We need a polymer dropout fuse cutout for the utilities and rural co-ops that buy our pole-line hardware. It protects one phase of a 36 kV, 100 A overhead line. When the fuse blows, the holder has to fall open by itself, so a lineman can see from the ground which one went. He then lifts the holder out with a hookstick, fits a new link and swings it shut again, with the line live. Plan on 20,000 a year.

It bolts through its middle to the standard IEEE C37.42 crossarm bracket, which has a level face and one M12 or half-inch bolt, and it should lean forward 15 to 20 degrees. It takes standard button-head links: 19 mm button, 10 mm sheath, 4 mm stranded tail, never more than 44 N of steady pull on the link. Line wires are 4 to 10 mm. Hooksticks have a 13 mm prong with a 19 mm knob, and the portable loadbreak tool hangs on bar of 9 to 11 mm. Electrically I need 10 kA breaking, 170 kV impulse, 720 mm of creepage from each live end to the bracket, and 320 mm of air between the live ends when it's open. Crews are rough: allow 300 N for a slammed closing, and 200 N on the pull ring, a tool hook or a wire terminal. Opening it should take less than 200 N. It lives in rain and sun.

Keep it under 7 kg and inside 700 mm high, 450 deep and 160 wide, so one person can carry it up a pole. Factory cost should land near €60. I can fund one expensive mould and no more; everything else has to run on cheap tooling. Assembly is by hand at benches, with no fitting or adjusting.

# The design

## What the line and the lineman ask

Two load cases size the structure, one at a time: a 300 N slam at the top contact, or 200 N on the ring, a hook or a terminal, each on top of about 60 N of weight. The electrical case wants two live ends, each insulated from an earthed middle. The awkward limit is the link: it may carry only 44 N, yet its melting must release the whole holder.

## Choices that set the layout

| Question | Options | Decision |
|---|---|---|
| Insulator | two posts on a steel back; one rod held in the middle | One rod. Two posts need two mouldings and four end fittings for the same creepage. |
| Sheds | slipped on one by one; moulded in one shot | One shot. It seals rod and fittings with no hand-made joints, and earns the one expensive mould. |
| Release | link holds the folding joint directly; link holds a small lever that blocks it | Lever. The joint pushes with an estimated 75 N, over the 44 N limit. |
| Top contact | copper strip as its own spring; strip with a steel coil | Coil. At 105 N and 85 mm, a 32 x 1.5 mm strip would see 105 × 85 / 12 = 744 MPa, too much for copper. |
| Bronze parts | milled from solid; sand cast, machined on the fits | Cast. Patterns are cheap, and the rings, forks and eyes would waste most of a billet. |

## Insulator and mounting

A 25 mm glass-epoxy rod carries an end fitting at each end and a steel sleeve in the middle. In a slam it bends over the sleeve's edge: 300 N × 192 mm / 1,534 mm³ = 38 MPa. The contact's steady 105 N, 190 mm in front of the rod, adds 13 MPa.

Each half has seven silicone sheds, alternately 140 and 118 mm across, at 26 mm pitch. The shed column alone gives 4 × 104 + 3 × 82 + 135 = about 797 mm of creepage.

The mounting pin is 20 mm bar, bent 18 degrees and flattened for the bracket. A tool on a hook hangs 358 mm ahead of the bracket bolt once the cutout leans: 200 N × 358 mm plus about 10 N·m of weight is 82 N·m, or 305 MPa through the bolt hole. The ring pulled straight down is worse: at 387 mm it makes 87 N·m, or 325 MPa.

## A latch that lets go downwards

The cap on the fuse tube has an 18 degree cone, which sits 2 mm deep in a round socket pressed in the contact strip. The coil spring is squeezed from 37 to 20.5 mm and gives about 90 N; with the strip's share I estimate 105 N. The strip rides 5 mm off its stop, to absorb tolerances without adjusting.

To drop free, the cap must sink 5 + 2 = 7 mm. The folding joint stands 40 mm from the hinge axis, and turning it 30 degrees lowers the cap by about 12 mm.

A guide pin keeps the strip straight and passes the slam to the steel arm above. Below, the vee of the tool hooks leads the tube to within 2 mm of centre.

## Holding 75 N with a thin wire

The trunnion turns in the hinge and carries the tube on the toggle pin. A tooth on the bottom ferrule is trapped between the trunnion's stop face and a notch in the flipper. It meets the flipper only 4 mm above the flipper's axle, so the axle takes nearly all of the load. The tail pulls at 38.5 mm: (75 × 4 + 430 N·mm from the flipper spring) / 38.5 = 19 N. If the tail slides freely round the flipper's heel, it is nearer 30 N. With the tooth 20 mm above the axle, the link would carry over 50 N.

When the element melts, the flipper turns 75 degrees, throws the tail out and frees the tooth. The holder falls until its mouth lands on a post of the hinge. Sectors on the trunnion run under keepers for about the first 100 degrees, so recoil can't lift the holder out; beyond that it lifts free.

## Current and arc

Strip and terminals are 32 mm wide: 48 mm² in the strip, or 34 mm² beside its guide hole (3 A/mm²), and 160 mm² in the terminals. Two lower leaves share 36 mm², backed by stainless leaves that keep up the pressure. The tube's liner gives off gas that quenches the arc and blows out of the open bottom, which also drains rain.

## Pieces, materials, processes

| Pieces | Material | Process | What it asks |
|---|---|---|---|
| Core rod | pultruded GRP | pultruded, sawn | one section |
| End fittings, sleeve | S355 | forged, drilled, galvanised | draft, lead-in for the rod |
| Housing | silicone HTV | injected over the frame | tapered sheds, one parting plane |
| Mounting pin, hook rod | S355 | bent bar, galvanised | one bend radius each |
| Support bar, recoil arm | S355 | stamped, bent | holes clear of bends |
| Contact strip | CuCr1Zr, silvered | stamped, formed, then aged | even thickness |
| Terminals | copper ETP, tinned | stamped, bent | inside radius of one thickness |
| Lower contacts; backup leaves | beryllium copper; stainless 301 | stamped | overbent to press |
| Hinge, trunnion, ferrules, clamps | bronze CuAl10 | sand cast; fits machined | draft, 2 mm stock on machined fits |
| Cap | brass C360, silvered | turned | thread relief |
| Tube, liner | glass-epoxy; gassing filler in the liner | wound | constant bore |
| Flipper | stainless 304 | stamped, bent | bend radius of one thickness |
| Guide pin | strain-hardened stainless 304 | cold headed | small steps |
| Contact and flipper springs | stainless 301 | coiled | room for their bosses and arbor |

Links, M10, M8 and M5 fasteners, washers, the arbor and all plain, grooved and spring pins are bought.

## Order at the bench

1. Weld the mounting pin into the sleeve, and only then galvanise them. Crimp sleeve and fittings on the rod, and mould the housing.
2. Weld the hooks to their bar, and only then galvanise them. Join strip, arm, spring and guide pin, then bolt the stack with its terminal to the top lug.
3. Screw the leaves into the hinge, bolt hinge and terminal to the bottom lug, and add the clamps.
4. Wind the tube over its liner, then bond and pin the ferrules.
5. Fit spring, arbor and flipper in the trunnion, and pin it to the bottom ferrule.
6. Fit link and cap, grease the cap, hang the holder in the hinge and shut it.

## Check against the brief

| Target | Verdict |
|---|---|
| Under 7 kg; 700 x 450 x 160 mm | Met only with the short insulator, which misses the impulse target below: 6.0 kg; 628 x 392 x 140 mm, upright and shut, as it is carried |
| Lean 15 to 20° | Met: 18° |
| Bracket bolt, link, wires, hookstick, loadbreak tool | Met, but for the link's length: 14 mm hole; 13 mm neck bore under the button; grooves for 4 to 10 mm; 33 mm ring; lifting eye 20 mm wide, which leaves the knob only 0.5 mm a side; 10 mm hooks. Down the tube and round flipper and cable bolt, the link needs 491 + 115 = about 600 mm, to be checked against standard lengths before release |
| Creepage 720 mm | Met: over 790 mm from either end |
| 320 mm between live ends | Met: about 355 mm with the holder hanging, from the hinge bolt's tip to the hooks |
| 170 kV impulse | Missed on paper, and to be tested. In a straight line the hooks are only about 225 mm from the mounting pin, and the lower lug about 240 mm, where 320 mm is customary. Getting there at the hooks alone would take some 130 mm more height and break the 700 mm limit. The insulator must grow at both ends, the lower by at least 320 − 240 = 80 mm, to more than 628 + 130 + 80 = 838 mm overall, with weight and rod stress worked out anew: will the buyer allow that height? The mounting pin must then be thicker too, as the slam's longer lever adds 300 N × 130 mm = 39 N·m and would take it from 260 to 260 + 305 × 39 / 82 = 405 MPa, over S355's yield of 355. The tube grows by 130 + 80 = 210 mm as well, so the link needs about 810 mm, and it must be checked that a standard one reaches the cable bolt. |
| 10 kA breaking, 36 kV, 100 A; falling open by itself | To be tested |
| Slam 300 N | Not shown for the contact strip's lip, which holds only if it shares the load over its whole width. The rest is met on paper, and to be tested, with the crimps and welds. The mounting pin sees 260 MPa, inside its limit. The guide pin sees about 220 MPa, just over soft 304's yield, so it is headed from strain-hardened 304 with the 450 MPa yield of an A2-70 bolt; whether its end still peens has to be tried. A lip narrowed to 20 mm would see 300 × 8.25 / 7.5 = 330 MPa. It keeps the strip's full 32 mm, which brings it to 300 × 8.25 / 12 = 206 MPa if all of that width shares the load, under the yield of about 270 MPa that CuCr1Zr has when formed soft and then aged. The round cap strikes only the middle, so the stress there must be worked out, and the lip thickened or ribbed if it passes 270 MPa. The slam test must also show that the lip stays straight. |
| 200 N pulls | Met on paper: mounting pin 325 MPa, hook 157 and its bar 172, against 355 for S355; terminal 121, against about 180 for half-hard copper; ring 59 when pulled forwards and at most 200 × 19.5 / 21.2 = 184 when pulled down, against 250 for the cast bronze |
| Link pull under 44 N | Estimated 19 to 30 N, to be tested |
| Opening under 200 N | Estimated 40 to 65 N greased and 110 to 180 N dry, to be tested |
| Rain and sun | Silicone, zinc, bronze and stainless serve it; ageing to be tested |
| €60 | Not costed, nor are the forging and stamping dies; both must be, at 20,000 a year, before release. One mould, cast bronze, stamped straps, and shared fittings and clamps serve it. |
| No adjusting | Not shown. The 5 mm of contact travel is there for it, but the height tolerances of insulator, castings and tube have yet to be added up against it |

The other weak spot is grease. The cone latches by its slope, so the pull rises steeply once the cap is dry and rough. The cap has to be greased at the bench and whenever a link is changed. As a sound link may hang for years, the opening pull must also be tested after weathering.

The model that follows still has the short insulator. That holds up its release, and waits for the buyer's answer on height.

design.py (build123d, millimetres) builds the pieces and their assembly, and ends with product, the parts list, where each made piece names the folder of its shop programs. Its other words: bodies: what moves as one, the first standing still; joins: how the copies of a body hold; joints: a tree, each at 0 in the pose drawn; after: joints that move first; holds_by: the pair that keeps a setting, or hand, or load; lifts_off: kept on by its weight, or free to be pulled out; stops: copies that meet at the end of a range; followers: pushed along until they touch; springs: their two ends; cables: drawn only; order: each copy with the way it comes from, and how far; show: about six seconds of the product at work; stands: false if it is held, hung or bolted down; mounted: what a wall, door or bench holds; tube: a soft hose that may be pinched shut; flexes: a piece that bends as the hinge; in_place: wound, tied or threaded where it sits; yearly: how many are made in a year; spec: the ratings, loads, sizes and flows of such a product; turn: leaves its place by turning; tools: tool points with their payload. Part 1 of 2:

FILE: design.py
"""Pieces are drawn in side view: x runs from the insulator to the fuse tube, y along the hinge, z up."""
from math import asin, atan2, cos, degrees, hypot, radians, sin

from build123d import *


DRAFT, FORGE_DRAFT, STOCK = 1, 5, 2  # sand castings, forgings, machining stock
THROUGH = 100

# Insulator: heights from its middle
MID_Z, HALF, SOCKET_Z, WAIST_Z = 309, 245, 203, 29
TRUNK_D, SOCKET_D, BOSS_D, BOSS_X = 36, 44, 30, 47
SHED_D, SHEDS, SHED_PITCH, FIRST_SHED = (140, 118), 7, 26, 38
BOOT_X, BOOT_W, BOOT_H, SEAM = 42, 32, 18, 0.2
LUG_Z, LUG_X, LUG_W, LUG_T = 236, 96, 26, 10
ROD_D, ROD_HALF, FITTING_D, FITTING_L = 25, 233, 38, 30
SLEEVE_L, STUB_D, STUB_X, PIN_X = 52, 26, 42, 24
SLIP, LEAD_IN = 0.25, 1  # play and chamfer of the sockets before they are crimped or welded
MOUNT_D, MOUNT_RUN, MOUNT_R, TILT, TAIL_L, TAIL_FLAT = 20, 31, 40, 18, 62, 38
MOUNT_HOLE, MOUNT_EDGE = 14, 19  # IEEE C37.42 crossarm bracket, M12 or 1/2 in bolt

# Bolted stacks. A path is the middle line of a strap: x, z and the inside radius of the bend there
BOLT_X, BOLT_HOLE, BOLT_EDGE, STRAP_W = 79, 11, 14, 32
WASHER_T, LOCK_T, CABLE_WASHER_T, CABLE_LOCK_T, CARRIAGE_L = 2, 2.2, 1.6, 2, 45
TUBE_X = 190
REACH = TUBE_X - BOLT_X
KEY_X, KEY_D, KEY_HOLE = 39, 6, 6.5
BAR_T, BAR_W, BAR_CORNER, HOOK_X, BAR_DROP = 6, 26, 3, 67, 87
BAR_PATH = [(-BOLT_EDGE, -BAR_T / 2), (HOOK_X, -BAR_T / 2, 8), (HOOK_X, -BAR_DROP)]
ARM_T, ARM_CORNER, ARM_DROP = 8, 6, 2.5
ARM_PATH = [(-BOLT_EDGE, ARM_T / 2), (60, ARM_T / 2, 10), (75, ARM_T / 2 - ARM_DROP, 10), (REACH + 16, ARM_T / 2 - ARM_DROP)]
SPIGOT_D, SPIGOT_H = 20, 3  # half-sheared from the arm, it locates the spring
HOOK_D = 10  # the stock size next above 9 mm
HOOK_R, HOOK_ARM, HOOK_TIP, HOOK_SPLAY, HOOK_RISE, HOOK_POINT = 12, 65, 15, 13.5, 105, 3
BRACKET_T, BRACKET_CORNER, BRACKET_X, SQUARE = 5, 2.5, -29, 11
TOP_BRACKET_PATH, TOP_CLAMP_Z = [(BOLT_EDGE, BRACKET_T / 2), (BRACKET_X, BRACKET_T / 2, 5), (BRACKET_X, 68)], 34
LOW_BRACKET_PATH, LOW_CLAMP_Z = [(BOLT_EDGE, -BRACKET_T / 2), (BRACKET_X, -BRACKET_T / 2, 5), (BRACKET_X, -55, 5), (-3, -56.5)], -31
CLAMP_W, CLAMP_T, CLAMP_HOLE = 34, 10, 13  # the wide hole lets the clamp rock onto one conductor
GROOVES = [(-8.5, 3, 2.5), (10.5, 5, 4.5)]  # place, radius and depth, for conductors of 4 to 6 and 6 to 10 mm

# Top contact
STRIP_T, STRIP_CORNER, RUN_Z, TONGUE_Z, LIP_X = 1.5, 3, 9, -31.75, REACH - 15.5
STRIP_PATH = [(-BOLT_EDGE, STRIP_T / 2), (26, STRIP_T / 2, 4), (37, RUN_Z, 4), (147, RUN_Z, 4), (164, -0.5, 6), (169, -10, 6),
              (145, TONGUE_Z, 6), (LIP_X, TONGUE_Z, 2), (LIP_X, -40)]  # the lip reaches 4 mm down behind the cap's grip and stops overtravel
RIB_X, RIB_L, RIB_W, RIB_H = 73, 56, 6, 1.5
SEAT_D, SEAT_H = 12.5, 3.75  # the socket's 20 mm mouth bears on the cap's cone, and so centres and latches it
GUIDE_D, GUIDE_HOLE, STEM_D, STEM_HOLE, TENON_D, TENON_HOLE = 9, 9.5, 7, 7.7, 5, 5.1
WIPE = 5  # the cap lifts the contact so far off its stop, which takes up tolerances and the bow of the insulator
SPRING_D, SPRING_WIRE, SPRING_FREE = 30, 2.5, 37
SPRING_L = -ARM_DROP - ARM_T - TONGUE_Z - STRIP_T / 2
STEM_L = SPRING_L - SEAT_H + ARM_T - SPIGOT_H + WIPE
GUIDE_L = RUN_Z - TONGUE_Z - SEAT_H + WIPE - STRIP_T
PEEN_D, PEEN_H = 7.5, 1

# Hinge, trunnion and flipper: from the pivot
PIVOT_X, PIVOT_Z, PIVOT_D, PIVOT_Y, SLOT_W, SWING = 147, 35, 13, 40, 13.5, 180
LUG_SEAT, LUG_SEAT_W = MID_Z - LUG_Z - LUG_T / 2 - PIVOT_Z, LUG_W + 0.3  # the lug lies in a channel, so that the hinge can't swivel
DECK_TOP, DECK_UNDER, DECK_BACK = LUG_SEAT + 3, LUG_SEAT - 9, -81
SEAT_END = BOLT_X - PIVOT_X + BOLT_EDGE + 0.5
CHEEK_IN, CHEEK_OUT, FLANGE_IN, GUSSET_X = 30, 36, 18, -14
CHEEK_TOE, CHEEK_HEEL = (8, -28), (-48, DECK_UNDER - STOCK)
DRUM_AT, DRUM_R, DRUM_Y = (-2, 2), 15, 15.5
# Each end of the trunnion has a sector, which runs under a keeper of the hinge and holds the pivot down for the first 90 degrees,
# and a contact lobe, which stands past centre when shut, so that its leaf helps the drop
SECTOR_R, SECTOR_ARC, SECTOR_Y, KEEPER_Y, KEEPER_Z = 12, (105, 120), 29.5, 25.5, 10.5
LOBE_AT, LOBE_R, LOBE_Y, LOBE_ROOM = (-11, 5), 5, 24, 18
LEAF_X = LOBE_AT[0] - LOBE_R
POST_X, POST_W, FOOT_W = (-53, -46), 16, 26
LEAF_T, BACKUP_T, LEAF_W, LEAF_Y, LEAF_R, LEAF_CORNER = 1.5, 0.8, 12, 23, 8, 2
LEAF_SCREWS, LEAF_SCREW_D, LEAF_CORE, LEAF_TAP, LEAF_HOLE, LEAF_WASHER_T = (-57, -45.5), 5, 4.2, 8, 5.3, 1.2
TOGGLE, TOGGLE_D, TOGGLE_L, TOGGLE_SEAT, TOGGLE_HOLE, KNUCKLE_R, NECK_W, FOLD = (16, 37), 5, 28, 4.97, 5.1, 7, 12, 86
EYE_AT, EYE_R, EYE_T, EYE_X, EYE_W, WINDOW = (-11, 24), 28, 4.5, -15, 29, (30, 20)  # the window passes a hookstick's 19 mm knob
LEG_ANGLE, LEG_L, LEG_T, LEG_W, STUD_AT, STUD_D = 135, 47, 9, 18, 32, 8
ROOF_Z, POCKET_W, STOP_X, STOP_TOP, TOOTH_T = 8, 21, 12, 30, 5
AXLE_D, AXLE_L = 5, 90
FLIPPER_T, FLIPPER_W, FLIPPER_R, FLIPPER_HOLE, WEB_Z, HEEL_X, TIP_X, NOTCH = 1.5, 20, 1.5, 5.2, -8, -10, 41, 5
# The ferrule's tooth meets the detent only just above the axle, which thus takes the toggle's load instead of the link
DETENT_X, DETENT_Z = STOP_X + TOOTH_T + 0.1, 4
FLANGE_Z = WEB_Z + FLIPPER_R
FLANGE = [(HEEL_X, FLANGE_Z, 0), (-5, 5.5, 4), (6, ROOF_Z, 2), (9, ROOF_Z, 1), (10.5, DETENT_Z - 2, 1), (DETENT_X, DETENT_Z - 2, 1),
          (DETENT_X, ROOF_Z, 1), (24, ROOF_Z, 6), (TIP_X, -1.5, 2), (TIP_X, FLANGE_Z, 0)]
FLIP = round(degrees(asin(ROOF_Z / hypot(HEEL_X, FLANGE_Z)) + atan2(-FLANGE_Z, -HEEL_X)))  # the heel meets the roof
COIL_WIRE, COIL_R, COILS, COIL_PITCH, LEG_SPREAD = 1.7, 6.5, 8, 1.75, (2, 4)
ARBOR_D, ARBOR_BORE, ARBOR_L = 10, 5.3, 16
LEAF_FREE, BACKUP_FREE, COIL_FREE = -7, -9, -120  # degrees by which the leaves and the torsion spring stand more open when free
COIL_ANGLE = 360 * COILS + 180 - sum(LEG_SPREAD)
COIL_L = COIL_PITCH * COIL_ANGLE / 360
COIL_LEGS = [(gap - (COIL_R + COIL_WIRE / 2) * cos(radians(a))) / sin(radians(a)) for gap, a in zip((-WEB_Z, ROOF_Z), LEG_SPREAD)]

# Fuse holder
TUBE_D, LINER_D, BORE, FERRULE_D, FERRULE_BORE = 25, 17, 12.7, 31, 25.25
TUBE_BORE = LINER_D + 0.05  # a film of resin
MOUTH_Z, LOW_FERRULE_L, MOUTH_D, MOUTH_L, LOW_PIN_Z, FORK_W, FORK_GAP, FORK_ROOT = 52, 45, 16, 4, 22, 24, 14, -16.5
TOOTH_X, TOOTH_TIP, TOOTH_ROOT, TOOTH_TOP = PIVOT_X + STOP_X - TUBE_X, PIVOT_Z + DETENT_Z - MOUTH_Z, 3, 8
TOP_FERRULE_Z, TOP_FERRULE_L, TOP_SOCKET, TOP_PIN_Z = 469, 36, 30, 14
THREAD_D, THREAD_PITCH, NECK_L, NECK_BORE, RELIEF_D, RELIEF_W = 22, 1.5, 12, 13, 19.6, 3  # M22 x 1.5 for the cap
RING_AT, RING_R, RING_WIRE = (51.5, 1), 19.5, 6
CROSS_PIN_D, CROSS_PIN_L, CROSS_PIN_AT, PIN_BOSS_D = 3, 30, 13, 8
TUBE_NOTCH_D, TUBE_NOTCH_DEEP = 4, 1.2  # clear of the pin; the glue fills the play
TUBE_Z = MOUTH_Z + MOUTH_L
TUBE_L = TOP_FERRULE_Z + TOP_SOCKET - TUBE_Z
TUBE_NOTCHES = (LOW_PIN_Z - MOUTH_L, TUBE_L - TOP_SOCKET + TOP_PIN_Z)
CAP_D, CAP_GRIP, CAP_L, CAP_DEEP, CAP_RELIEF_D, NOSE_D = 26, 16, 21.5, 13.5, 22.4, 22
CONE_D, CONE_H = 8, 2.3  # the nose slopes at 18 degrees, so that a pull on the ring lifts the contact even when dry
FLUTES, FLUTE_D, FLUTE_DEEP = 24, 4, 0.5
BUTTON_D, BUTTON_T, SHEATH_D, SHEATH_L, TAIL_D = 19, 2.5, 10, 130, 4  # IEEE C37.42 button-head link

LOOP_R = (STUD_D + TAIL_D) / 2 + 0.1
UP = (Align.CENTER, Align.CENTER, Align.MIN)
DOWN = (Align.CENTER, Align.CENTER, Align.MAX)
KNUCKLE = (PIVOT_X + TOGGLE[0] - TUBE_X, PIVOT_Z + TOGGLE[1] - MOUTH_Z)  # the toggle pin, from the tube's mouth
STUD_SEAT = Rot(0, -LEG_ANGLE, 0) * Pos(STUD_AT, 0, LEG_T)
HOOK_PLANE = Plane(Pos(HOOK_R, 0) * Rot(0, 0, HOOK_SPLAY) * Pos(0, HOOK_R) * Plane.XZ.location)
TAIL_ROOT = Pos(-MOUNT_RUN, 0, -MOUNT_R) * Rot(0, -TILT, 0) * Pos(0, 0, MOUNT_R)


def outline(*corners):
    """Sketch feature: a polygon from (x, y, corner radius)."""
    with BuildLine() as rim:
        FilletPolyline([c[:2] for c in corners], radius=[c[2] for c in corners], close=True)
    make_face(rim.edges())


def both_sides(half):
    return [*half, *[(x, -y, *rest) for x, y, *rest in reversed(half)]]


def drafted(width, draft=DRAFT, mode=Mode.ADD, parting=Plane.XZ):
    """Extrudes the sketch to both sides of its parting plane."""
    half = extrude(amount=width / 2, taper=draft, mode=Mode.PRIVATE)
    add(half + half.mirror(parting), mode=mode)


def cross_hole(d, at=(0, 0)):
    with Locations(Plane.XZ * Pos(*at)):
        Cylinder(d / 2, THROUGH, mode=Mode.SUBTRACT)


def strap(path, t, corner, width=STRAP_W):
    """A bent strip with rounded corners."""
    with BuildPart() as part:
        with BuildLine(Plane.XZ) as middle:
            FilletPolyline([p[:2] for p in path], radius=[p[2] + t / 2 for p in path[1:-1]])
        with BuildSketch(Plane.YZ.offset(path[0][0])), Locations((0, path[0][1])):
            Rectangle(width, t)
        sweep(path=middle.wire())
        ends = [part.faces().sort_by_distance((x, 0, z))[0] for x, z in (path[0], path[-1])]
        fillet([edge for end in ends for edge in end.edges().sort_by(SortBy.LENGTH)[:2]], corner)
    return part.part


def leaf_path(behind, t):
    x, z = LEAF_X - behind - t / 2, DECK_UNDER - behind - t / 2
    return [(LEAF_SCREWS[0] - 6, z), (x, z, LEAF_R + LEAF_T - behind - t), (x, -1)]


def cam(lobed):
    """The outline of the trunnion's sector, with or without the contact lobe."""
    with BuildSketch() as profile:
        with BuildLine():
            CenterArc((0, 0), PIVOT_D / 2, -90, 180)
            CenterArc((0, 0), SECTOR_R, *SECTOR_ARC)
            if lobed:
                CenterArc(LOBE_AT, LOBE_R, 60, 180)
        make_hull()
    return profile.sketch


def lead_in(mouth):
    with Locations(mouth):
        Cone(ROD_D / 2, ROD_D / 2 + LEAD_IN, LEAD_IN, align=DOWN, mode=Mode.SUBTRACT)


def make_core_rod():
    with BuildPart() as rod:
        Cylinder(ROD_D / 2, 2 * ROD_HALF)
    return rod.part


def end_fitting_forging():
    with BuildPart() as forging:
        with BuildSketch() as plan:
            outline(*both_sides([(0, -LUG_W / 2, 0), (LUG_X, -LUG_W / 2, 3)]))
            Circle(FITTING_D / 2)
            fillet(plan.vertices().filter_by_position(Axis.X, 1, FITTING_D / 2), 5)
        drafted(LUG_T, FORGE_DRAFT, parting=Plane.XY)
        with BuildSketch(Plane.XY.offset(-LUG_T / 2)):
            Circle(FITTING_D / 2 - 0.5)
        extrude(amount=LUG_T / 2 - FITTING_L, taper=3)
        levels = forging.edges().group_by(Axis.Z)
        fillet(levels[0] + levels[-1], 1.5)
    return forging.part


def make_end_fitting():
    with BuildPart() as fitting:
        add(end_fitting_forging())
        with Locations((0, 0, ROD_HALF - LUG_Z)):
            Cylinder((ROD_D + SLIP) / 2, FITTING_L, align=DOWN, mode=Mode.SUBTRACT)
        lead_in(Plane.YX.offset(FITTING_L))
        with Locations((BOLT_X, 0)):
            Hole(BOLT_HOLE / 2)
    return fitting.part


def sleeve_forging():
    with BuildPart() as forging:
        Cylinder(FITTING_D / 2, SLEEVE_L + 2)
        Cylinder(STUB_D / 2, STUB_X + 1, rotation=(0, -90, 0), align=UP)
        fillet(forging.edges().filter_by(GeomType.BSPLINE), 3)
        with BuildSketch(Plane.XZ):
            Rectangle(2 * STUB_X, SLEEVE_L)
        drafted(FITTING_D + 2, 3, Mode.INTERSECT)
    return forging.part


def make_centre_sleeve():
    with BuildPart() as sleeve:
        add(sleeve_forging())
        Hole((ROD_D + SLIP) / 2)
        lead_in(Plane.YX.offset(SLEEVE_L / 2))
        with Locations(Plane.YZ.offset(-PIN_X)):
            Cylinder((MOUNT_D + SLIP) / 2, STUB_X, align=DOWN, mode=Mode.SUBTRACT)
    return sleeve.part


def make_mounting_pin():
    root = Plane(TAIL_ROOT * Plane.YZ.location)
    with BuildPart() as pin:
        with BuildLine(Plane.XZ):
            run = Line((0, 0), (-MOUNT_RUN, 0))
            JernArc(run @ 1, run % 1, MOUNT_R, TILT)
        with BuildSketch(Plane.YZ):
            Circle(MOUNT_D / 2)
        sweep()
        with BuildSketch(root):
            Circle(MOUNT_D / 2)
        with BuildSketch(root.offset(TAIL_FLAT - TAIL_L)) as flat:
            Rectangle(1.96 * MOUNT_D, 0.4 * MOUNT_D)
        loft()
        extrude(flat.sketch, -TAIL_FLAT)
        with Locations(TAIL_ROOT * Pos(MOUNT_EDGE - TAIL_L, 0)):
            Hole(MOUNT_HOLE / 2)
    return pin.part


FITTING_PLACES = [Rot(turn, 0, 0) * Pos(0, 0, LUG_Z) for turn in (0, 180)]


def housing_inserts(sleeve, fitting):
    return [make_core_rod(), sleeve, Pos(-PIN_X, 0) * make_mounting_pin(), *[place * fitting for place in FITTING_PLACES]]


def make_housing():
    trunk, socket = TRUNK_D / 2, SOCKET_D / 2

    def sheds(lowest):
        for i in range(SHEDS):
            z, rim = lowest + i * SHED_PITCH, SHED_D[i % 2] / 2
            yield from [(trunk, z - 2, 2), (rim, z - 1.2, 1), (rim, z + 1.2, 1), (trunk, z + 3.5, 2)]

    inserts = housing_inserts(sleeve_forging(), end_fitting_forging())
    with BuildPart() as housing:
        with BuildSketch(Plane.YZ) as section:
            outline((0, -HALF, 0), (socket, -HALF, 3), (socket, -SOCKET_Z, 2.5), (trunk, -SOCKET_Z, 1),
                    *sheds(-FIRST_SHED - (SHEDS - 1) * SHED_PITCH),
                    (trunk, -WAIST_Z, 1), (socket, -WAIST_Z, 2.5), (socket, WAIST_Z, 2.5), (trunk, WAIST_Z, 1),
                    *sheds(FIRST_SHED),
                    (trunk, SOCKET_Z, 1), (socket, SOCKET_Z, 2.5), (socket, HALF, 3), (0, HALF, 0))
        revolve(axis=Axis.Z)
        with BuildSketch(Plane.XZ):  # the mould's seam
            offset(section.sketch_local, SEAM)
            mirror(about=Plane.YZ)
        extrude(amount=SEAM, both=True)
        with BuildSketch(Plane.YZ), Locations((0, LUG_Z), (0, -LUG_Z)):
            RectangleRounded(BOOT_W, BOOT_H, 1.5)
        extrude(amount=BOOT_X)
        with BuildSketch():
            outline((0, 0, 0), (0, BOSS_D / 2, 0), (-BOSS_X, BOSS_D / 2, 3), (-BOSS_X, 0, 0))
        revolve(axis=Axis.X)
        for insert in inserts:
            add(insert, mode=Mode.SUBTRACT)
    return housing.part


def make_support_bar():
    with BuildPart() as bar:
        add(strap(BAR_PATH, BAR_T, BAR_CORNER, BAR_W))
        Hole(BOLT_HOLE / 2)
        with Locations((KEY_X, 0)):
            Hole(KEY_HOLE / 2)
    return bar.part


def make_hook_rod():
    """Both loadbreak hooks. Their vee leads the tube to within 2 mm of the middle."""
    with BuildPart() as hooks:
        with BuildLine() as root:
            JernArc((0, 0), (0, 1), HOOK_R, HOOK_SPLAY - 90)
        with BuildLine() as horn:
            run = Line((0, 0), (HOOK_ARM, 0))
            rise = JernArc(run @ 1, run % 1, HOOK_R, HOOK_RISE)
            PolarLine(rise @ 1, HOOK_TIP, HOOK_RISE)
        with BuildSketch(Plane.XZ):
            Circle(HOOK_D / 2)
        sweep(path=Wire(root.edges() + (HOOK_PLANE * horn.line).edges()))
        chamfer(hooks.faces().sort_by(Axis.Z)[-1].edges(), HOOK_POINT)
        mirror(about=Plane.XZ)
    return hooks.part


def make_recoil_arm():
    with BuildPart() as arm:
        add(strap(ARM_PATH, ARM_T, ARM_CORNER))
        for z, mode in ((0, Mode.ADD), (ARM_T, Mode.SUBTRACT)):
            with Locations((REACH, 0, z - ARM_DROP)):
                Cylinder(SPIGOT_D / 2, SPIGOT_H, align=DOWN, mode=mode)
        for x, d in ((0, BOLT_HOLE), (KEY_X, KEY_D), (REACH, STEM_HOLE)):
            with Locations((x, 0)):
                Hole(d / 2)
    return arm.part


def make_contact_strip():
    with BuildPart() as forms:  # the stiffening rib and the cap's socket
        with BuildSketch(Plane.XY.offset(RUN_Z)), Locations((RIB_X, 0)):
            SlotOverall(RIB_L + 2 * RIB_H, RIB_W + 2 * RIB_H)
        extrude(amount=RIB_H, taper=45)
        with Locations((REACH, 0, TONGUE_Z)):
            Cone(SEAT_D / 2 + SEAT_H, SEAT_D / 2, SEAT_H, align=UP)
    with BuildPart() as strip:
        add(strap(STRIP_PATH, STRIP_T, STRIP_CORNER))
        add(Pos(0, 0, STRIP_T / 2) * forms.part)
        add(Pos(0, 0, -STRIP_T / 2) * forms.part, mode=Mode.SUBTRACT)
        Hole(BOLT_HOLE / 2)
        with Locations((REACH, 0)):
            Hole(TENON_HOLE / 2)
            Cylinder(GUIDE_HOLE / 2, 2 * RUN_Z, align=UP, mode=Mode.SUBTRACT)
    return strip.part


def make_guide_pin(peened=True):
    """Its shoulder lands on the arm when the holder is open, and keeps the spring loaded."""
    with BuildPart() as pin:
        with Locations((0, 0, STEM_L)):
            Cylinder(GUIDE_D / 2, GUIDE_L - STEM_L, align=UP)
        chamfer(pin.edges().sort_by(Axis.Z)[-1], 0.5)
        Cylinder(STEM_D / 2, STEM_L, align=UP)
        Cylinder(TENON_D / 2, STRIP_T, align=DOWN)
        end = PEEN_D if peened else TENON_D
        with Locations((0, 0, -STRIP_T)):
            Cylinder(end / 2, PEEN_H * (PEEN_D / end) ** 2, align=DOWN)
    return pin.part


def ring(bore, outside, length):
    with BuildPart() as part:
        Cylinder(outside / 2, length, align=UP)
        Hole(bore / 2)
    return part.part


def make_contact_spring():
    return ring(SPRING_D - 2 * SPRING_WIRE, SPRING_D, SPRING_L)


def terminal(path, clamp_z):
    with BuildPart() as bracket:
        add(strap(path, BRACKET_T, BRACKET_CORNER))
        Cylinder(BOLT_HOLE / 2, 2 * BRACKET_T, mode=Mode.SUBTRACT)
        with Locations((BRACKET_X, 0, clamp_z)):
            Box(BRACKET_T, SQUARE, SQUARE, mode=Mode.SUBTRACT)  # for the neck of an ISO 8678 M10 bolt
    return bracket.part


def make_top_terminal():
    return terminal(TOP_BRACKET_PATH, TOP_CLAMP_Z)


def make_bottom_terminal():
    return terminal(LOW_BRACKET_PATH, LOW_CLAMP_Z)


def clamp_casting():
    with BuildPart() as casting:
        with BuildSketch(), Locations((1.5, 0)):
            RectangleRounded(CLAMP_W, STRAP_W + 2, 3)
        extrude(amount=CLAMP_T, taper=2 * DRAFT)
        with BuildSketch():  # two ears straddle the terminal, so that the clamp can't turn
            RectangleRounded(8, STRAP_W + 12, 2)
        extrude(amount=CLAMP_T + BRACKET_T, taper=2 * DRAFT)
        with BuildSketch(Plane.XY.offset(CLAMP_T)):
            Rectangle(CLAMP_W, STRAP_W + 2)
        extrude(amount=BRACKET_T, taper=-5 * DRAFT, mode=Mode.SUBTRACT)
        for x, radius, depth in GROOVES:
            cross_hole(2 * radius, (x, CLAMP_T + radius - depth))
    return casting.part


def make_clamp():
    with BuildPart() as clamp:
        add(clamp_casting())
        Hole(CLAMP_HOLE / 2)
    return clamp.part


def hinge_casting():
    top, under, back = DECK_TOP + STOCK, DECK_UNDER - STOCK, DECK_BACK - STOCK
    (post_back, post_front), landing = POST_X, PIVOT_Z - MOUTH_Z - STOCK
    with BuildPart() as casting:
        with BuildSketch(Plane.XZ):  # cheek, slot and horn
            outline((back, top, 0), (back, under, 0), (*CHEEK_HEEL, 3), (*CHEEK_TOE, 6), (19, -22, 4), (19, 10, 30),
                    (16, 31, 2.5), (9, 31, 2.5), (7, 6, 10), (4, -4, 3), (-4, -4, 3), (-4.5, 12, 6), (-9, 21, 6), (-9, top, 0))
        drafted(2 * CHEEK_OUT)
        with BuildSketch():  # deck, flanges and cheeks from above
            outline(*both_sides([(back - 1, 13, 0), (-52, CHEEK_OUT, 0), (25, CHEEK_OUT, 0), (25, CHEEK_IN, 0),
                                 (0, CHEEK_IN, 0), (0, FLANGE_IN, 0), (-44, FLANGE_IN, 3), (-54, 11, 3)]))
        extrude(amount=THROUGH, both=True, mode=Mode.INTERSECT)
        with BuildSketch(Plane.ZY.offset(-GUSSET_X)):  # the room under the deck
            outline(*both_sides([(-top, CHEEK_IN, 0), (under, CHEEK_IN, 3)]))
        extrude(amount=THROUGH, dir=(-1, 0, 0), mode=Mode.SUBTRACT)
        with BuildSketch(Plane.ZY):  # gussets, which end in the keepers
            outline(*both_sides([(-top, CHEEK_IN, 0), (KEEPER_Z - STOCK, CHEEK_IN, 2), (KEEPER_Z - STOCK, KEEPER_Y - 1, 2), (under, FLANGE_IN - 1, 0)]))
        extrude(amount=-GUSSET_X, dir=(-1, 0, 0), mode=Mode.SUBTRACT)
        split(bisect_by=Plane.XZ)
        with BuildSketch(Plane.XZ.offset(CHEEK_OUT)), Locations((1, 4)):  # bead along the sloping edge
            SlotArc(Edge.make_line(CHEEK_HEEL, CHEEK_TOE).trim(0, 0.95), 5)
        extrude(amount=1.2, taper=30)
        mirror(about=Plane.XZ)
        with BuildSketch(Plane.XZ):  # post on which the ferrule's mouth lands at the end of the drop
            outline((post_back, landing, 0), (post_front, landing, 0), (post_front, under, 8), (post_back, top, 0),
                    (post_back - 5, top, 0), (post_back - 5, DECK_UNDER, 0), (post_back, DECK_UNDER, 0))
        drafted(POST_W)
        with BuildSketch(Plane.YZ.offset(post_back)):  # its foot bridges the mouth
            outline((-FOOT_W / 2, landing, 1), (FOOT_W / 2, landing, 1), (FOOT_W / 2, landing + 8, 3), (0, landing + 24, 0), (-FOOT_W / 2, landing + 8, 3))
        extrude(amount=post_front - post_back)
    return casting.part


def make_hinge():
    with BuildPart() as hinge:
        add(hinge_casting())
        split(bisect_by=Plane.XY.offset(DECK_TOP), keep=Keep.BOTTOM)
        split(bisect_by=Plane.YZ.offset(DECK_BACK))
        with Locations((DECK_BACK, 0, LUG_SEAT)):
            Box(THROUGH, LUG_SEAT_W, LUG_T, align=UP, mode=Mode.SUBTRACT)
        with BuildSketch(Plane.XY.offset(DECK_UNDER)):  # seats of terminal and leaves
            outer, inner = LEAF_Y + (LEAF_W + 1) / 2, LEAF_Y - (LEAF_W + 1) / 2
            outline(*both_sides([(DECK_BACK - 1, outer, 0), (LEAF_X + 1, outer, 6), (LEAF_X + 1, inner, 6), (SEAT_END, inner, 0)]))
        extrude(amount=-DECK_UNDER, mode=Mode.SUBTRACT)
        for y, z in ((CHEEK_IN, KEEPER_Z), (KEEPER_Y, LOBE_ROOM)):  # undersides of the keepers, and room for the lobes
            with Locations((0, 0, z)):
                Box(-2 * LEAF_X, 2 * y, THROUGH, align=DOWN, mode=Mode.SUBTRACT)
        with Locations((POST_X[0], 0, PIVOT_Z - MOUTH_Z)):
            Box(FOOT_W, FOOT_W + 1, 2 * STOCK, align=DOWN, mode=Mode.SUBTRACT)
        with BuildSketch(Plane.XZ):
            SlotCenterPoint((0, DECK_TOP / 2), (0, 0), SLOT_W)
        extrude(amount=PIVOT_Y, both=True, mode=Mode.SUBTRACT)
        with Locations((BOLT_X - PIVOT_X, 0)):
            Hole(BOLT_HOLE / 2)
        with Locations([(x, y, DECK_UNDER) for x in LEAF_SCREWS for y in (-LEAF_Y, LEAF_Y)]):
            Hole(LEAF_SCREW_D / 2, LEAF_TAP)
            Hole(LEAF_CORE / 2, LEAF_TAP + 1.5)
    return hinge.part


def leaf(behind, t):
    with BuildPart() as part:
        add(strap(leaf_path(behind, t), t, LEAF_CORNER, LEAF_W))
        with Locations([(x, 0) for x in LEAF_SCREWS]):
            Hole(LEAF_HOLE / 2)
    return part.part


def make_lower_contact():
    return leaf(0, LEAF_T)


def make_backup_leaf():
    return leaf(LEAF_T, BACKUP_T)


def trunnion_casting():
    with BuildPart() as casting:
        with BuildSketch(Plane.XZ):  # lifting eye
            with Locations(EYE_AT):
                Circle(EYE_R)
                Circle(EYE_R - EYE_T, mode=Mode.SUBTRACT)
            split(bisect_by=Plane.ZX.offset(TOGGLE[1] - 6))
        drafted(EYE_W + 2)
        with BuildSketch(), Locations((EYE_X, 0)):
            Ellipse(EYE_R - 3, EYE_W / 2)
            Rectangle(THROUGH, NECK_W)
        extrude(amount=THROUGH, mode=Mode.INTERSECT)
        with BuildSketch(Plane.XZ):  # neck, with the toggle's stop face and knuckle
            Polygon((0, 12), (STOP_X + STOCK, 9), (STOP_X + STOCK, STOP_TOP + 1), (19, 33), (11, 41), (3, 25), align=None)
            with Locations(TOGGLE):
                Circle(KNUCKLE_R)
        drafted(NECK_W)
        with BuildSketch(Plane.XZ):  # leg for the cable bolt
            RectangleRounded(LEG_L, LEG_T, 2, rotation=LEG_ANGLE, align=Align.MIN)
        drafted(LEG_W)
        with BuildSketch(Plane.XZ), Locations(DRUM_AT):
            SlotCenterToCenter(2, 2 * DRUM_R)
        drafted(2 * (DRUM_Y + STOCK), 2 * DRAFT)
        with BuildSketch(Plane.XZ):  # stock for the cams
            SlotArc(Edge.make_line((-4, 1), (-7, 2)), 2 * SECTOR_R + 3)
        drafted(2 * (SECTOR_Y + STOCK), 2 * DRAFT)
        with BuildSketch(Plane.XZ):
            Circle(PIVOT_D / 2 + STOCK + 1.2)
        drafted(2 * (PIVOT_Y + STOCK), 2 * DRAFT)
    return casting.part


def make_trunnion():
    with BuildPart() as chips:  # one end is milled to its cam and pivot
        with Locations(Plane.XZ.offset(DRUM_Y)):
            Cylinder(2 * SECTOR_R, PIVOT_Y, align=UP)
        for y in (LOBE_Y, SECTOR_Y):
            with BuildSketch(Plane.XZ):
                add(cam(lobed=y == LOBE_Y))
            extrude(amount=y, mode=Mode.SUBTRACT)
        with Locations(Plane.XZ):
            Cylinder(PIVOT_D / 2, PIVOT_Y, align=UP, mode=Mode.SUBTRACT)
        mirror(about=Plane.XZ)
    with BuildPart() as trunnion:
        add(trunnion_casting())
        add(chips.part, mode=Mode.SUBTRACT)
        with Locations((0, 0, ROOF_Z)):
            Box(THROUGH, POCKET_W, THROUGH, align=DOWN, mode=Mode.SUBTRACT)
        with BuildSketch(Plane.XY.offset(STOP_TOP)), Locations((STOP_X + NECK_W / 2, 0)):  # stop face
            Rectangle(NECK_W, 2 * PIVOT_Y)
        extrude(amount=-THROUGH, mode=Mode.SUBTRACT)
        with BuildSketch(Plane.XY.offset(TOGGLE[1])), Locations((EYE_X, 0)):
            SlotOverall(*WINDOW)
        extrude(amount=THROUGH, mode=Mode.SUBTRACT)
        cross_hole(AXLE_D)
        cross_hole(TOGGLE_SEAT, TOGGLE)
        with Locations(STUD_SEAT):
            Hole(STUD_D / 2, LEG_T + 1)
    return trunnion.part


def make_flipper():
    with BuildPart() as flipper:
        with BuildSketch(Plane.YZ), Locations((0, WEB_Z + TIP_X / 2)):
            RectangleRounded(FLIPPER_W, TIP_X + 2 * FLIPPER_T, FLIPPER_R + FLIPPER_T)
            RectangleRounded(FLIPPER_W - 2 * FLIPPER_T, TIP_X, FLIPPER_R, mode=Mode.SUBTRACT)
        extrude(amount=TIP_X, both=True)
        with BuildSketch(Plane.XZ):
            outline(*FLANGE, (TIP_X, 2 * WEB_Z, 0), (HEEL_X, 2 * WEB_Z, 0))
        extrude(amount=FLIPPER_W, both=True, mode=Mode.INTERSECT)
        cross_hole(FLIPPER_HOLE)
        with BuildSketch(), Locations((TIP_X, 0)):  # the link's tail lies in this notch
            SlotOverall(2 * NOTCH, NOTCH)
        extrude(amount=-THROUGH, mode=Mode.SUBTRACT)
    return flipper.part


SPRING_LEGS = [Pos(0, side * COIL_L / 2) * Rot(0, -side * a, 0) * Pos(0, 0, side * COIL_R) for side, a in zip((-1, 1), LEG_SPREAD)]


def make_flipper_spring():
    with BuildPart() as spring:
        Cylinder(COIL_R + COIL_WIRE / 2 + 0.02, COIL_L + COIL_WIRE + 0.04, rotation=(90, 0, 0))
        cross_hole(2 * COIL_R - COIL_WIRE - 0.04)
        for root, length in zip(SPRING_LEGS, COIL_LEGS):
            with Locations(root):
                Cylinder(COIL_WIRE / 2, length, rotation=(0, 90, 0), align=UP)
    return spring.part


def bottom_ferrule_casting():
    back, front = TOOTH_X - STOCK, TOOTH_X + TOOTH_T + STOCK
    with BuildPart() as casting:
        with BuildSketch(Plane.YZ):
            outline((0, -STOCK, 0), (FERRULE_D / 2, -STOCK, 6), (FERRULE_D / 2, LOW_FERRULE_L + STOCK, 5), (0, LOW_FERRULE_L + STOCK, 0))
        revolve(axis=Axis.Z)
        with BuildSketch(Plane.XZ), Locations((0, LOW_FERRULE_L / 2)):
            Rectangle(2 * FERRULE_D, LOW_FERRULE_L + 2 * STOCK - 0.1)
        drafted(FERRULE_D + 2, mode=Mode.INTERSECT)
        with BuildSketch(Plane.XZ):  # fork
            SlotCenterPoint((KNUCKLE[0] / 2, KNUCKLE[1]), KNUCKLE, 2 * KNUCKLE_R)
        drafted(FORK_W)
        with BuildSketch(Plane.XZ):  # stop face and latch tooth
            outline((0, TOOTH_TOP, 0), (back, TOOTH_TOP, 2), (back, TOOTH_TIP, 2), (front, TOOTH_TIP, 3), (front, TOOTH_ROOT, 1), (0, TOOTH_ROOT, 0))
        drafted(FLIPPER_W + 3)
        with BuildSketch(Plane.XZ), Locations((CROSS_PIN_AT, LOW_PIN_Z)):
            Circle(PIN_BOSS_D / 2)
        drafted(CROSS_PIN_L - 1)
    return casting.part


def make_bottom_ferrule():
    with BuildPart() as ferrule:
        add(bottom_ferrule_casting())
        split(bisect_by=Plane.XY.offset(LOW_FERRULE_L), keep=Keep.BOTTOM)
        Cylinder(FERRULE_D / 2 + 1, 2 * STOCK, align=DOWN, mode=Mode.SUBTRACT)
        Hole(MOUTH_D / 2)
        with Locations((0, 0, MOUTH_L)):
            Cylinder(FERRULE_BORE / 2, LOW_FERRULE_L, align=UP, mode=Mode.SUBTRACT)
        with BuildSketch(Plane.XY.offset(KNUCKLE[1])), Locations((FORK_ROOT, 0)):
            RectangleRounded(FERRULE_D, FORK_GAP, 4, align=(Align.MAX, Align.CENTER))
        extrude(amount=KNUCKLE_R + 1, both=True, mode=Mode.SUBTRACT)
        for x, z in ((TOOTH_X - 2 * STOCK, TOOTH_TOP + 1), (TOOTH_X + TOOTH_T + 2 * STOCK, TOOTH_ROOT)):  # both faces of the tooth
            with Locations((x, 0, z)):
                Box(4 * STOCK, FORK_W, THROUGH, align=DOWN, mode=Mode.SUBTRACT)
        cross_hole(TOGGLE_HOLE, KNUCKLE)
        cross_hole(CROSS_PIN_D, (CROSS_PIN_AT, LOW_PIN_Z))
    return ferrule.part


def top_ferrule_casting():
    x, z = RING_AT
    with BuildPart() as boss:  # for the cross pin
        with BuildSketch(Plane.XZ), Locations((0, TOP_PIN_Z)):
            Rectangle(CROSS_PIN_L, PIN_BOSS_D + 1)
        extrude(amount=CROSS_PIN_AT + PIN_BOSS_D / 2, taper=2 * DRAFT)
        fillet(boss.edges().filter_by(Axis.X).group_by(Axis.Y)[0], PIN_BOSS_D / 2 - 0.5)
    with BuildPart() as casting:
        with BuildSketch(Plane.XZ):
            outline((0, -2 * STOCK, 0), (FERRULE_D / 2, -2 * STOCK, 7), (FERRULE_D / 2, TOP_FERRULE_L + STOCK, 4),
                    (THREAD_D / 2 + STOCK, TOP_FERRULE_L + 2 * STOCK, 2), (THREAD_D / 2 + STOCK, 2 * TOP_FERRULE_L, 0), (0, 2 * TOP_FERRULE_L, 0))
        revolve(axis=Axis.Z)
        with BuildSketch(Plane.XZ), Locations((0, -STOCK)):
            Rectangle(2 * FERRULE_D, TOP_FERRULE_L + NECK_L + 2 * STOCK, align=(Align.CENTER, Align.MIN))
        drafted(FERRULE_D + 2, mode=Mode.INTERSECT)
        with BuildSketch(Plane.XZ):  # web
            Polygon((12, 2), (x - RING_R, 2), (x - RING_R + 3, 12.5), (12, 35), align=None)
        drafted(3)
        with BuildSketch(Plane.XZ):  # ribs along the web's edges
            SlotArc(Edge.make_line((12, 3.5), (x - RING_R - 1, 3.5)), 4)
            SlotArc(Edge.make_line((12, 34), (x - RING_R + 2.5, 12.5)), 4)
        drafted(4.6, 10)
        with Locations(Plane.XZ * Pos(x, z)):  # pull ring for a hookstick
            Torus(RING_R, RING_WIRE / 2)
        add(boss.part)
    return casting.part


def make_top_ferrule():
    shoulder, top = TOP_FERRULE_L, TOP_FERRULE_L + NECK_L
    with BuildPart() as ferrule:
        add(top_ferrule_casting())
        with BuildSketch(Plane.XZ):  # threaded neck, its relief, and the seat for the link's button
            Polygon((FERRULE_D, shoulder), (FERRULE_D, 2 * top), (0, 2 * top), (0, top), (THREAD_D / 2 - 1, top), (THREAD_D / 2, top - 1),
                    (THREAD_D / 2, shoulder + RELIEF_W), (RELIEF_D / 2, shoulder + RELIEF_W), (RELIEF_D / 2, shoulder), align=None)
        revolve(axis=Axis.Z, mode=Mode.SUBTRACT)
        Cylinder(FERRULE_D / 2 + 1, 2 * STOCK, align=DOWN, mode=Mode.SUBTRACT)
        Cylinder(FERRULE_BORE / 2, TOP_SOCKET, align=UP, mode=Mode.SUBTRACT)
        Hole(NECK_BORE / 2)
        with Locations(Plane.YZ * Pos(-CROSS_PIN_AT, TOP_PIN_Z)):
            Hole(CROSS_PIN_D / 2)
    return ferrule.part


def cross_pin_places(r):
    return [Pos(r, 0, TUBE_NOTCHES[0]) * Rot(90, 0, 0), Pos(0, -r, TUBE_NOTCHES[1]) * Rot(0, 90, 0)]


NOTCH_PLACES = cross_pin_places((TUBE_D + TUBE_NOTCH_D) / 2 - TUBE_NOTCH_DEEP)


def make_fuse_tube():
    with BuildPart() as tube:
        add(ring(TUBE_BORE, TUBE_D, TUBE_L))
        with Locations(NOTCH_PLACES):
            Hole(TUBE_NOTCH_D / 2)
    return tube.part


def make_liner():
    return ring(BORE, LINER_D, TUBE_L)


def make_cap():
    with BuildPart() as cap:
        Cylinder(CAP_D / 2, CAP_GRIP, align=UP)
        chamfer(cap.edges().filter_by(GeomType.CIRCLE), 0.4)
        Cylinder(NOSE_D / 2, CAP_L - CONE_H, align=UP)
        with Locations((0, 0, CAP_L)):
            Cone(NOSE_D / 2, CONE_D / 2, CONE_H, align=DOWN)
        Cylinder(THREAD_D / 2, CAP_DEEP, align=UP, mode=Mode.SUBTRACT)
        with Locations((0, 0, CAP_DEEP)):
            Cylinder(CAP_RELIEF_D / 2, RELIEF_W, align=DOWN, mode=Mode.SUBTRACT)
        with PolarLocations((CAP_D + FLUTE_D) / 2 - FLUTE_DEEP, FLUTES):
            Hole(FLUTE_D / 2)
    return cap.part


def make_fuse_link():  # button and sheath; the tail is under "cables"
    with BuildPart() as link:
        Cylinder(BUTTON_D / 2, BUTTON_T, align=UP)
        Cylinder(SHEATH_D / 2, SHEATH_L, align=DOWN)
    return link.part


def make_link_tail():  # the tail's end, wound clockwise round the cable bolt and squeezed
    with BuildPart() as tail:
        with BuildSketch(Plane.YZ), Locations((LOOP_R, TAIL_D / 2)):
            RectangleRounded(TAIL_D, TAIL_D, 1.2)
        revolve(axis=-Axis.Z, revolution_arc=300)
    return tail.part


def hexagon(flats, height):
    with BuildPart() as part:
        with BuildSketch():
            RegularPolygon(flats / 2, 6, major_radius=False)
        extrude(amount=height)
        with BuildSketch(Plane.XZ), Locations((0, height / 2)):  # chamfered corners
            Polygon(*both_sides([(0, -height / 2), (0.48 * flats, -height / 2), (0.6 * flats, 0.07 * flats - height / 2)]), align=None)
        revolve(axis=Axis.Z, mode=Mode.INTERSECT)
    return part.part


def make_bolt(d, length, flats, head):
    with BuildPart() as bolt:
        add(hexagon(flats, head))
        Cylinder(d / 2, length, align=DOWN)
    return bolt.part


def make_socket_screw():
    with BuildPart() as screw:
        Cylinder(LEAF_SCREW_D / 2, 10, align=DOWN)
        Cylinder(8.5 / 2, LEAF_SCREW_D, align=UP)
        with BuildSketch(Plane.XY.offset(LEAF_SCREW_D)):
            RegularPolygon(2, 6, major_radius=False)
        extrude(amount=-2.75, mode=Mode.SUBTRACT)
    return screw.part


def make_nut():
    with BuildPart() as nut:
        add(hexagon(16, 8.4))
        Hole(5)
    return nut.part


def round_head(d, length, head, height):
    with BuildPart() as part:
        with BuildSketch(Plane.XZ):
            with BuildLine():
                Polyline((0, height), (0, -length), (d / 2, -length), (d / 2, 0), (head / 2, 0), (head / 2, height / 5))
                TangentArc((0, height), (head / 2, height / 5), tangent=(1, 0))
            make_face()
        revolve(axis=Axis.Z)
    return part.part


def make_carriage_bolt():
    with BuildPart() as bolt:
        add(round_head(10, CARRIAGE_L, 24, 5))
        Box(10, 10, 3.8, align=DOWN)
    return bolt.part


def make_lock_washer(bore, outside, t):  # pressed flat
    with BuildPart() as washer:
        add(ring(bore, outside, t))
        Box(outside, 1, 3 * t, align=(Align.MIN, Align.CENTER, Align.CENTER), mode=Mode.SUBTRACT)
    return washer.part


def make_pin(d, length, align=Align.CENTER):  # without the grooves or the slit by which it grips
    with BuildPart() as pin:
        Cylinder(d / 2, length, align=align)
        chamfer(pin.edges().filter_by(GeomType.CIRCLE), 0.4)
    return pin.part

LUG_TOP = MID_Z + LUG_Z + LUG_T / 2
ARM_TOP = LUG_TOP + ARM_T
TONGUE_TOP = ARM_TOP + TONGUE_Z + STRIP_T / 2
NECK_TOP = TOP_FERRULE_Z + TOP_FERRULE_L + NECK_L
MIDDLE, PIVOT, TUBE = Pos(0, 0, MID_Z), Pos(PIVOT_X, 0, PIVOT_Z), Pos(TUBE_X, 0, TUBE_Z)
HOOKS = Pos(BOLT_X + HOOK_X, 0, LUG_TOP - LUG_T - BAR_DROP - HOOK_D / 2)
FACING = Rot(0, 0, -90)

if __name__ == "__main__":
    top_terminal, low_terminal = Pos(BOLT_X, 0, ARM_TOP + STRIP_T), Pos(BOLT_X, 0, PIVOT_Z + DECK_UNDER)
    over, back, across = Rot(180, 0, 0), Rot(0, 90, 0), Rot(90, 0, 0)
    clamps = [place * Pos(BRACKET_X - BRACKET_T / 2 - CLAMP_T, 0, z) * back for place, z in ((top_terminal, TOP_CLAMP_Z), (low_terminal, LOW_CLAMP_Z))]
    head, low_head, bar = top_terminal * Pos(0, 0, BRACKET_T), low_terminal * over * Pos(0, 0, BRACKET_T), Pos(BOLT_X, 0, LUG_TOP - LUG_T)
    leaf_seats = [PIVOT * Pos(x, y, DECK_UNDER - LEAF_T - BACKUP_T) * over for y in (-LEAF_Y, LEAF_Y) for x in LEAF_SCREWS]
    seats = [place * over for place in (bar * Pos(0, 0, -BAR_T), *clamps)]
    nuts = [place * Pos(0, 0, WASHER_T) for place in seats] + [Pos(BOLT_X, 0, PIVOT_Z + LUG_SEAT + LUG_T)]
    fitting, clamp, contact, backup = make_end_fitting(), make_clamp(), make_lower_contact(), make_backup_leaf()
    washer, lock_washer, nut, carriage_bolt = ring(10.5, 20, WASHER_T), make_lock_washer(10.2, 18.1, LOCK_T), make_nut(), make_carriage_bolt()
    leaf_screw, leaf_washer, cross_pin = make_socket_screw(), ring(5.3, 11, LEAF_WASHER_T), make_pin(CROSS_PIN_D, CROSS_PIN_L)
    assembly = Compound(children=[
        MIDDLE * make_core_rod(),  # Core rod-1
        *[MIDDLE * place * fitting for place in FITTING_PLACES],  # End fitting
        MIDDLE * make_centre_sleeve(),  # Centre sleeve-1
        MIDDLE * Pos(-PIN_X, 0) * make_mounting_pin(),  # Mounting pin-1
        MIDDLE * make_housing(),  # Housing-1
        bar * make_support_bar(),  # Support bar-1
        HOOKS * make_hook_rod(),  # Hook rod-1
        Pos(BOLT_X, 0, LUG_TOP) * make_recoil_arm(),  # Recoil arm-1
        Pos(BOLT_X + KEY_X, 0, ARM_TOP) * round_head(KEY_D, 25, 10.5, 3.6),  # Key pin-1
        Pos(BOLT_X, 0, ARM_TOP) * make_contact_strip(),  # Contact strip-1
        Pos(TUBE_X, 0, TONGUE_TOP) * make_contact_spring(),  # Contact spring-1
        Pos(TUBE_X, 0, TONGUE_TOP + SEAT_H) * make_guide_pin(),  # Guide pin-1
        top_terminal * make_top_terminal(),  # Top terminal-1
        low_terminal * make_bottom_terminal(),  # Bottom terminal-1
        *[place * clamp for place in clamps],  # Clamp
        *[place * Pos(0, 0, CLAMP_T + BRACKET_T) * carriage_bolt for place in clamps],  # Carriage bolt
        head * Pos(0, 0, WASHER_T) * make_bolt(10, 50, 16, 6.4),  # Top bolt-1
        low_head * Pos(0, 0, WASHER_T) * make_bolt(10, 40, 16, 6.4),  # Hinge bolt-1
        *[place * washer for place in (*seats, head, low_head)],  # Washer
        *[place * lock_washer for place in nuts],  # Lock washer
        *[place * Pos(0, 0, LOCK_T) * nut for place in nuts],  # Nut
        PIVOT * make_hinge(),  # Hinge-1
        *[PIVOT * Pos(0, y) * contact for y in (-LEAF_Y, LEAF_Y)],  # Lower contact
        *[PIVOT * Pos(0, y) * backup for y in (-LEAF_Y, LEAF_Y)],  # Backup leaf
        *[place * leaf_washer for place in leaf_seats],  # Conical washer
        *[place * Pos(0, 0, LEAF_WASHER_T) * leaf_screw for place in leaf_seats],  # Contact screw
        PIVOT * make_trunnion(),  # Trunnion-1
        PIVOT * make_flipper(),  # Flipper-1
        PIVOT * make_flipper_spring(),  # Flipper spring-1
        PIVOT * across * Pos(0, 0, -ARBOR_L / 2) * ring(ARBOR_BORE, ARBOR_D, ARBOR_L),  # Arbor-1
        PIVOT * across * make_pin(AXLE_D, AXLE_L),  # Flipper pin-1
        PIVOT * STUD_SEAT * make_link_tail(),  # Link tail-1
        PIVOT * STUD_SEAT * Pos(0, 0, TAIL_D) * ring(8.4, 16, CABLE_WASHER_T),  # Cable washer-1
        PIVOT * STUD_SEAT * Pos(0, 0, TAIL_D + CABLE_WASHER_T) * make_lock_washer(8.1, 14.8, CABLE_LOCK_T),  # Cable lock washer-1
        PIVOT * STUD_SEAT * Pos(0, 0, TAIL_D + CABLE_WASHER_T + CABLE_LOCK_T) * make_bolt(STUD_D, 16, 13, 5.3),  # Cable bolt-1
        PIVOT * Pos(TOGGLE[0], 0, TOGGLE[1]) * across * Pos(0, 0, -TOGGLE_L / 2) * make_pin(TOGGLE_D, TOGGLE_L, UP),  # Toggle pin-1
        Pos(TUBE_X, 0, MOUTH_Z) * make_bottom_ferrule(),  # Bottom ferrule-1
        TUBE * make_fuse_tube(),  # Fuse tube-1
        TUBE * make_liner(),  # Liner-1
        *[TUBE * place * cross_pin for place in cross_pin_places(CROSS_PIN_AT)],  # Ferrule pin
        Pos(TUBE_X, 0, TOP_FERRULE_Z) * make_top_ferrule(),  # Top ferrule-1
        Pos(TUBE_X, 0, NECK_TOP) * make_fuse_link(),  # Fuse link-1
        Pos(TUBE_X, 0, NECK_TOP + BUTTON_T - CAP_DEEP) * make_cap(),  # Cap-1
    ])
    assembly.locate(FACING)


def at(x, z, y=0, frame=Pos()):
    """A point of the side view, as the product stands."""
    return [round(v, 2) for v in (FACING * frame * Pos(x, y, z)).position]


def way(x, z, y=0, frame=Pos()):
    return at(x, z, y, Rot(*frame.orientation))


def made(material, finish, *names, **more):
    return {name: {"folder": name.lower().replace(" ", "_"), "material": material, "finish": finish, **more} for name in names}


def thread(male, d, z0, z1):
    return [{"male": male, "d": d, "pitch": THREAD_PITCH, "from": [0, 0, z0], "to": [0, 0, z1]}]


def put(copies, side, travel):
    return {"put": copies.split(", "), "from": side, "travel": travel}


def bolted(n, side):
    return [put(f"{name}-{n}", side, 35) for name in ("Washer", "Lock washer", "Nut")]


ABOVE, BELOW, FRONT, BEHIND, LEFT, AXIS = way(0, 1), way(0, -1), way(1, 0), way(-1, 0), way(0, 0, -1), way(0, 0, 1)
STUD, STRIP_ROOT, TAIL_Z = PIVOT * STUD_SEAT, STRIP_PATH[1][0] - 4, WEB_Z - FLIPPER_T - TAIL_D / 2
SAG = round(degrees(WIPE / (REACH + GUIDE_D / 2 - STRIP_ROOT)), 2)
product = {
    "name": "Polymer dropout fuse cutout",
    "yearly": 20000,
    "pieces": {
        **made("pultruded GRP", "#c9c9a0 plastic", "Core rod"),
        **made("silicone HTV", "#3a4150 rubber", "Housing"),
        **made("structural steel S355", "zinc steel", "End fitting", "Centre sleeve", "Mounting pin", "Support bar", "Hook rod", "Recoil arm"),  # straps: S355MC
        **made("copper CuCr1Zr", "silver", "Contact strip"),  # formed soft and then aged
        **made("copper ETP", "tin", "Top terminal", "Bottom terminal"),  # half-hard
        **made("beryllium copper", "silver", "Lower contact"),  # mill-hardened strip
        **made("stainless spring steel 301", "stainless steel", "Contact spring", "Flipper spring", "Backup leaf"),
        **made("stainless steel 304", "stainless steel", "Guide pin", set=True),  # strain-hardened, 450 MPa yield
        **made("stainless steel 304", "stainless steel", "Flipper"),
        **made("bronze CuAl10", "#b8963e bronze", "Hinge", "Bottom ferrule"),  # all castings: CuAl10Fe5Ni5
        **made("bronze CuAl10", "#b8963e bronze", "Top ferrule", threads=thread(True, THREAD_D, TOP_FERRULE_L + RELIEF_W, TOP_FERRULE_L + NECK_L)),
        **made("bronze CuAl10", "silver", "Trunnion"),
        **made("bronze CuAl10", "tin", "Clamp"),
        **made("brass C360", "silver", "Cap", threads=thread(False, THREAD_D, 0, CAP_DEEP - RELIEF_W)),
        **made("insulation winding", "#7d8592 paint", "Fuse tube"),  # glass and epoxy
        **made("insulation winding", "#d8d0bc plastic", "Liner"),  # its filler, aluminium trihydrate, gives off the gas that quenches the arc
        "Fuse link": {"bought": "button-head fuse link 36 kV 100 A type K", "material": "copper", "finish": "tin", "grams": 80},
        "Link tail": {"bought": "stranded tinned copper tail, 4 mm, that comes with the link", "material": "copper", "finish": "tin"},
        "Top bolt": {"bought": "ISO4017 M10x50", "finish": "zinc steel"},
        "Hinge bolt": {"bought": "ISO4017 M10x40", "finish": "zinc steel"},
        "Carriage bolt": {"bought": "short-neck carriage bolt ISO 8678 M10x45, fully threaded, galvanised", "material": "steel", "finish": "zinc steel",
                          "threads": thread(True, 10, -8, -CARRIAGE_L)},
        "Washer": {"bought": "ISO7089 M10", "finish": "zinc steel"},
        "Lock washer": {"bought": "spring lock washer DIN 127 M10 galvanised", "material": "spring steel", "finish": "zinc steel"},
        "Nut": {"bought": "ISO4032 M10", "finish": "zinc steel"},
        **{name: {"bought": size, "material": "stainless steel 304", "finish": "stainless steel"} for name, size in {
            "Cable bolt": "ISO4017 M8x16", "Cable washer": "ISO7089 M8", "Cable lock washer": "spring lock washer DIN 127 M8 A2",
            "Toggle pin": "ISO2338 5x28", "Arbor": "plain spacer 5.3 x 10 x 16 A2",
            "Contact screw": "ISO4762 M5x10", "Conical washer": "conical spring washer DIN 6796 M5 A2",
            "Key pin": "round-head grooved pin ISO 8746 6x25 A2",
            "Ferrule pin": "grooved pin ISO 8740 3x30 A2", "Flipper pin": "spring pin ISO 8752 5x90 A2"}.items()},
    },
    "bodies": {
        "frame": ["Housing-1"],
        "trunnion": ["Trunnion-1", "Toggle pin-1", "Flipper pin-1", "Flipper spring-1", "Arbor-1", "Cable bolt-1", "Cable lock washer-1", "Cable washer-1", "Link tail-1"],
        "flipper": ["Flipper-1"],
        "top contact": ["Contact strip-1", "Guide pin-1"],  # the strip's foot stays clamped under the top bolt
        "tube": ["Fuse tube-1", "Liner-1", "Top ferrule-1", "Bottom ferrule-1", "Ferrule pin-1", "Ferrule pin-2", "Fuse link-1", "Cap-1"],
    },
    "joins": [
        *[[name, "Core rod-1", "crimp"] for name in ("End fitting-1", "End fitting-2", "Centre sleeve-1")],  # indents left off
        ["Centre sleeve-1", "Mounting pin-1", "weld"],  # MIG, all round the stub's mouth
        *[["Housing-1", name, "overmould"] for name in ("Core rod-1", "End fitting-1", "End fitting-2", "Centre sleeve-1", "Mounting pin-1")],
        ["Hook rod-1", "Support bar-1", "weld"],  # MIG, on both sides
        ["Key pin-1", "Recoil arm-1", "press"],
        ["Guide pin-1", "Contact strip-1", "stake"],
        *[[name, "Trunnion-1", "press"] for name in ("Flipper pin-1", "Toggle pin-1")],
        ["Liner-1", "Fuse tube-1", "glue"],  # the tube is wound wet over the liner, and its resin bonds both as it cures
        *[[name, "Fuse tube-1", "glue"] for name in ("Top ferrule-1", "Bottom ferrule-1")],
        ["Ferrule pin-1", "Bottom ferrule-1", "press"],
        ["Ferrule pin-2", "Top ferrule-1", "press"],
    ],
    "joints": [
        {"name": "swing", "type": "hinge", "on": "frame", "moves": "trunnion", "at": at(PIVOT_X, PIVOT_Z), "axis": AXIS,
         "range": [0, SWING], "lifts_off": True, "holds_by": ["Contact strip-1", "Cap-1"]},  # latched only when shut; elsewhere it falls
        {"name": "flip", "type": "hinge", "on": "trunnion", "moves": "flipper", "at": at(PIVOT_X, PIVOT_Z), "axis": AXIS,
         "range": [0, FLIP], "holds_by": "load"},  # the link's tail holds it against its spring until the element melts
        # The flipper's detent holds the toggle; once freed, it folds together with the first degrees of the swing
        {"name": "toggle", "type": "hinge", "on": "trunnion", "moves": "tube", "at": at(*TOGGLE, frame=PIVOT), "axis": AXIS,
         "range": [-FOLD, 0], "after": {"flip": FLIP, "swing": SWING}, "holds_by": "load"},
        # The strip bends all along its loop, and the guide pin slides straight in the arm
        {"name": "top contact", "type": "hinge", "on": "frame", "moves": "top contact", "at": at(BOLT_X + STRIP_ROOT, LUG_TOP + ARM_T / 2 - ARM_DROP - SPIGOT_H), "axis": LEFT,
         "range": [-SAG, 2], "flexes": "Contact strip-1"},
    ],
    "followers": [{"joint": "top contact", "between": ["Contact strip-1", "Cap-1"], "toward": -1}],
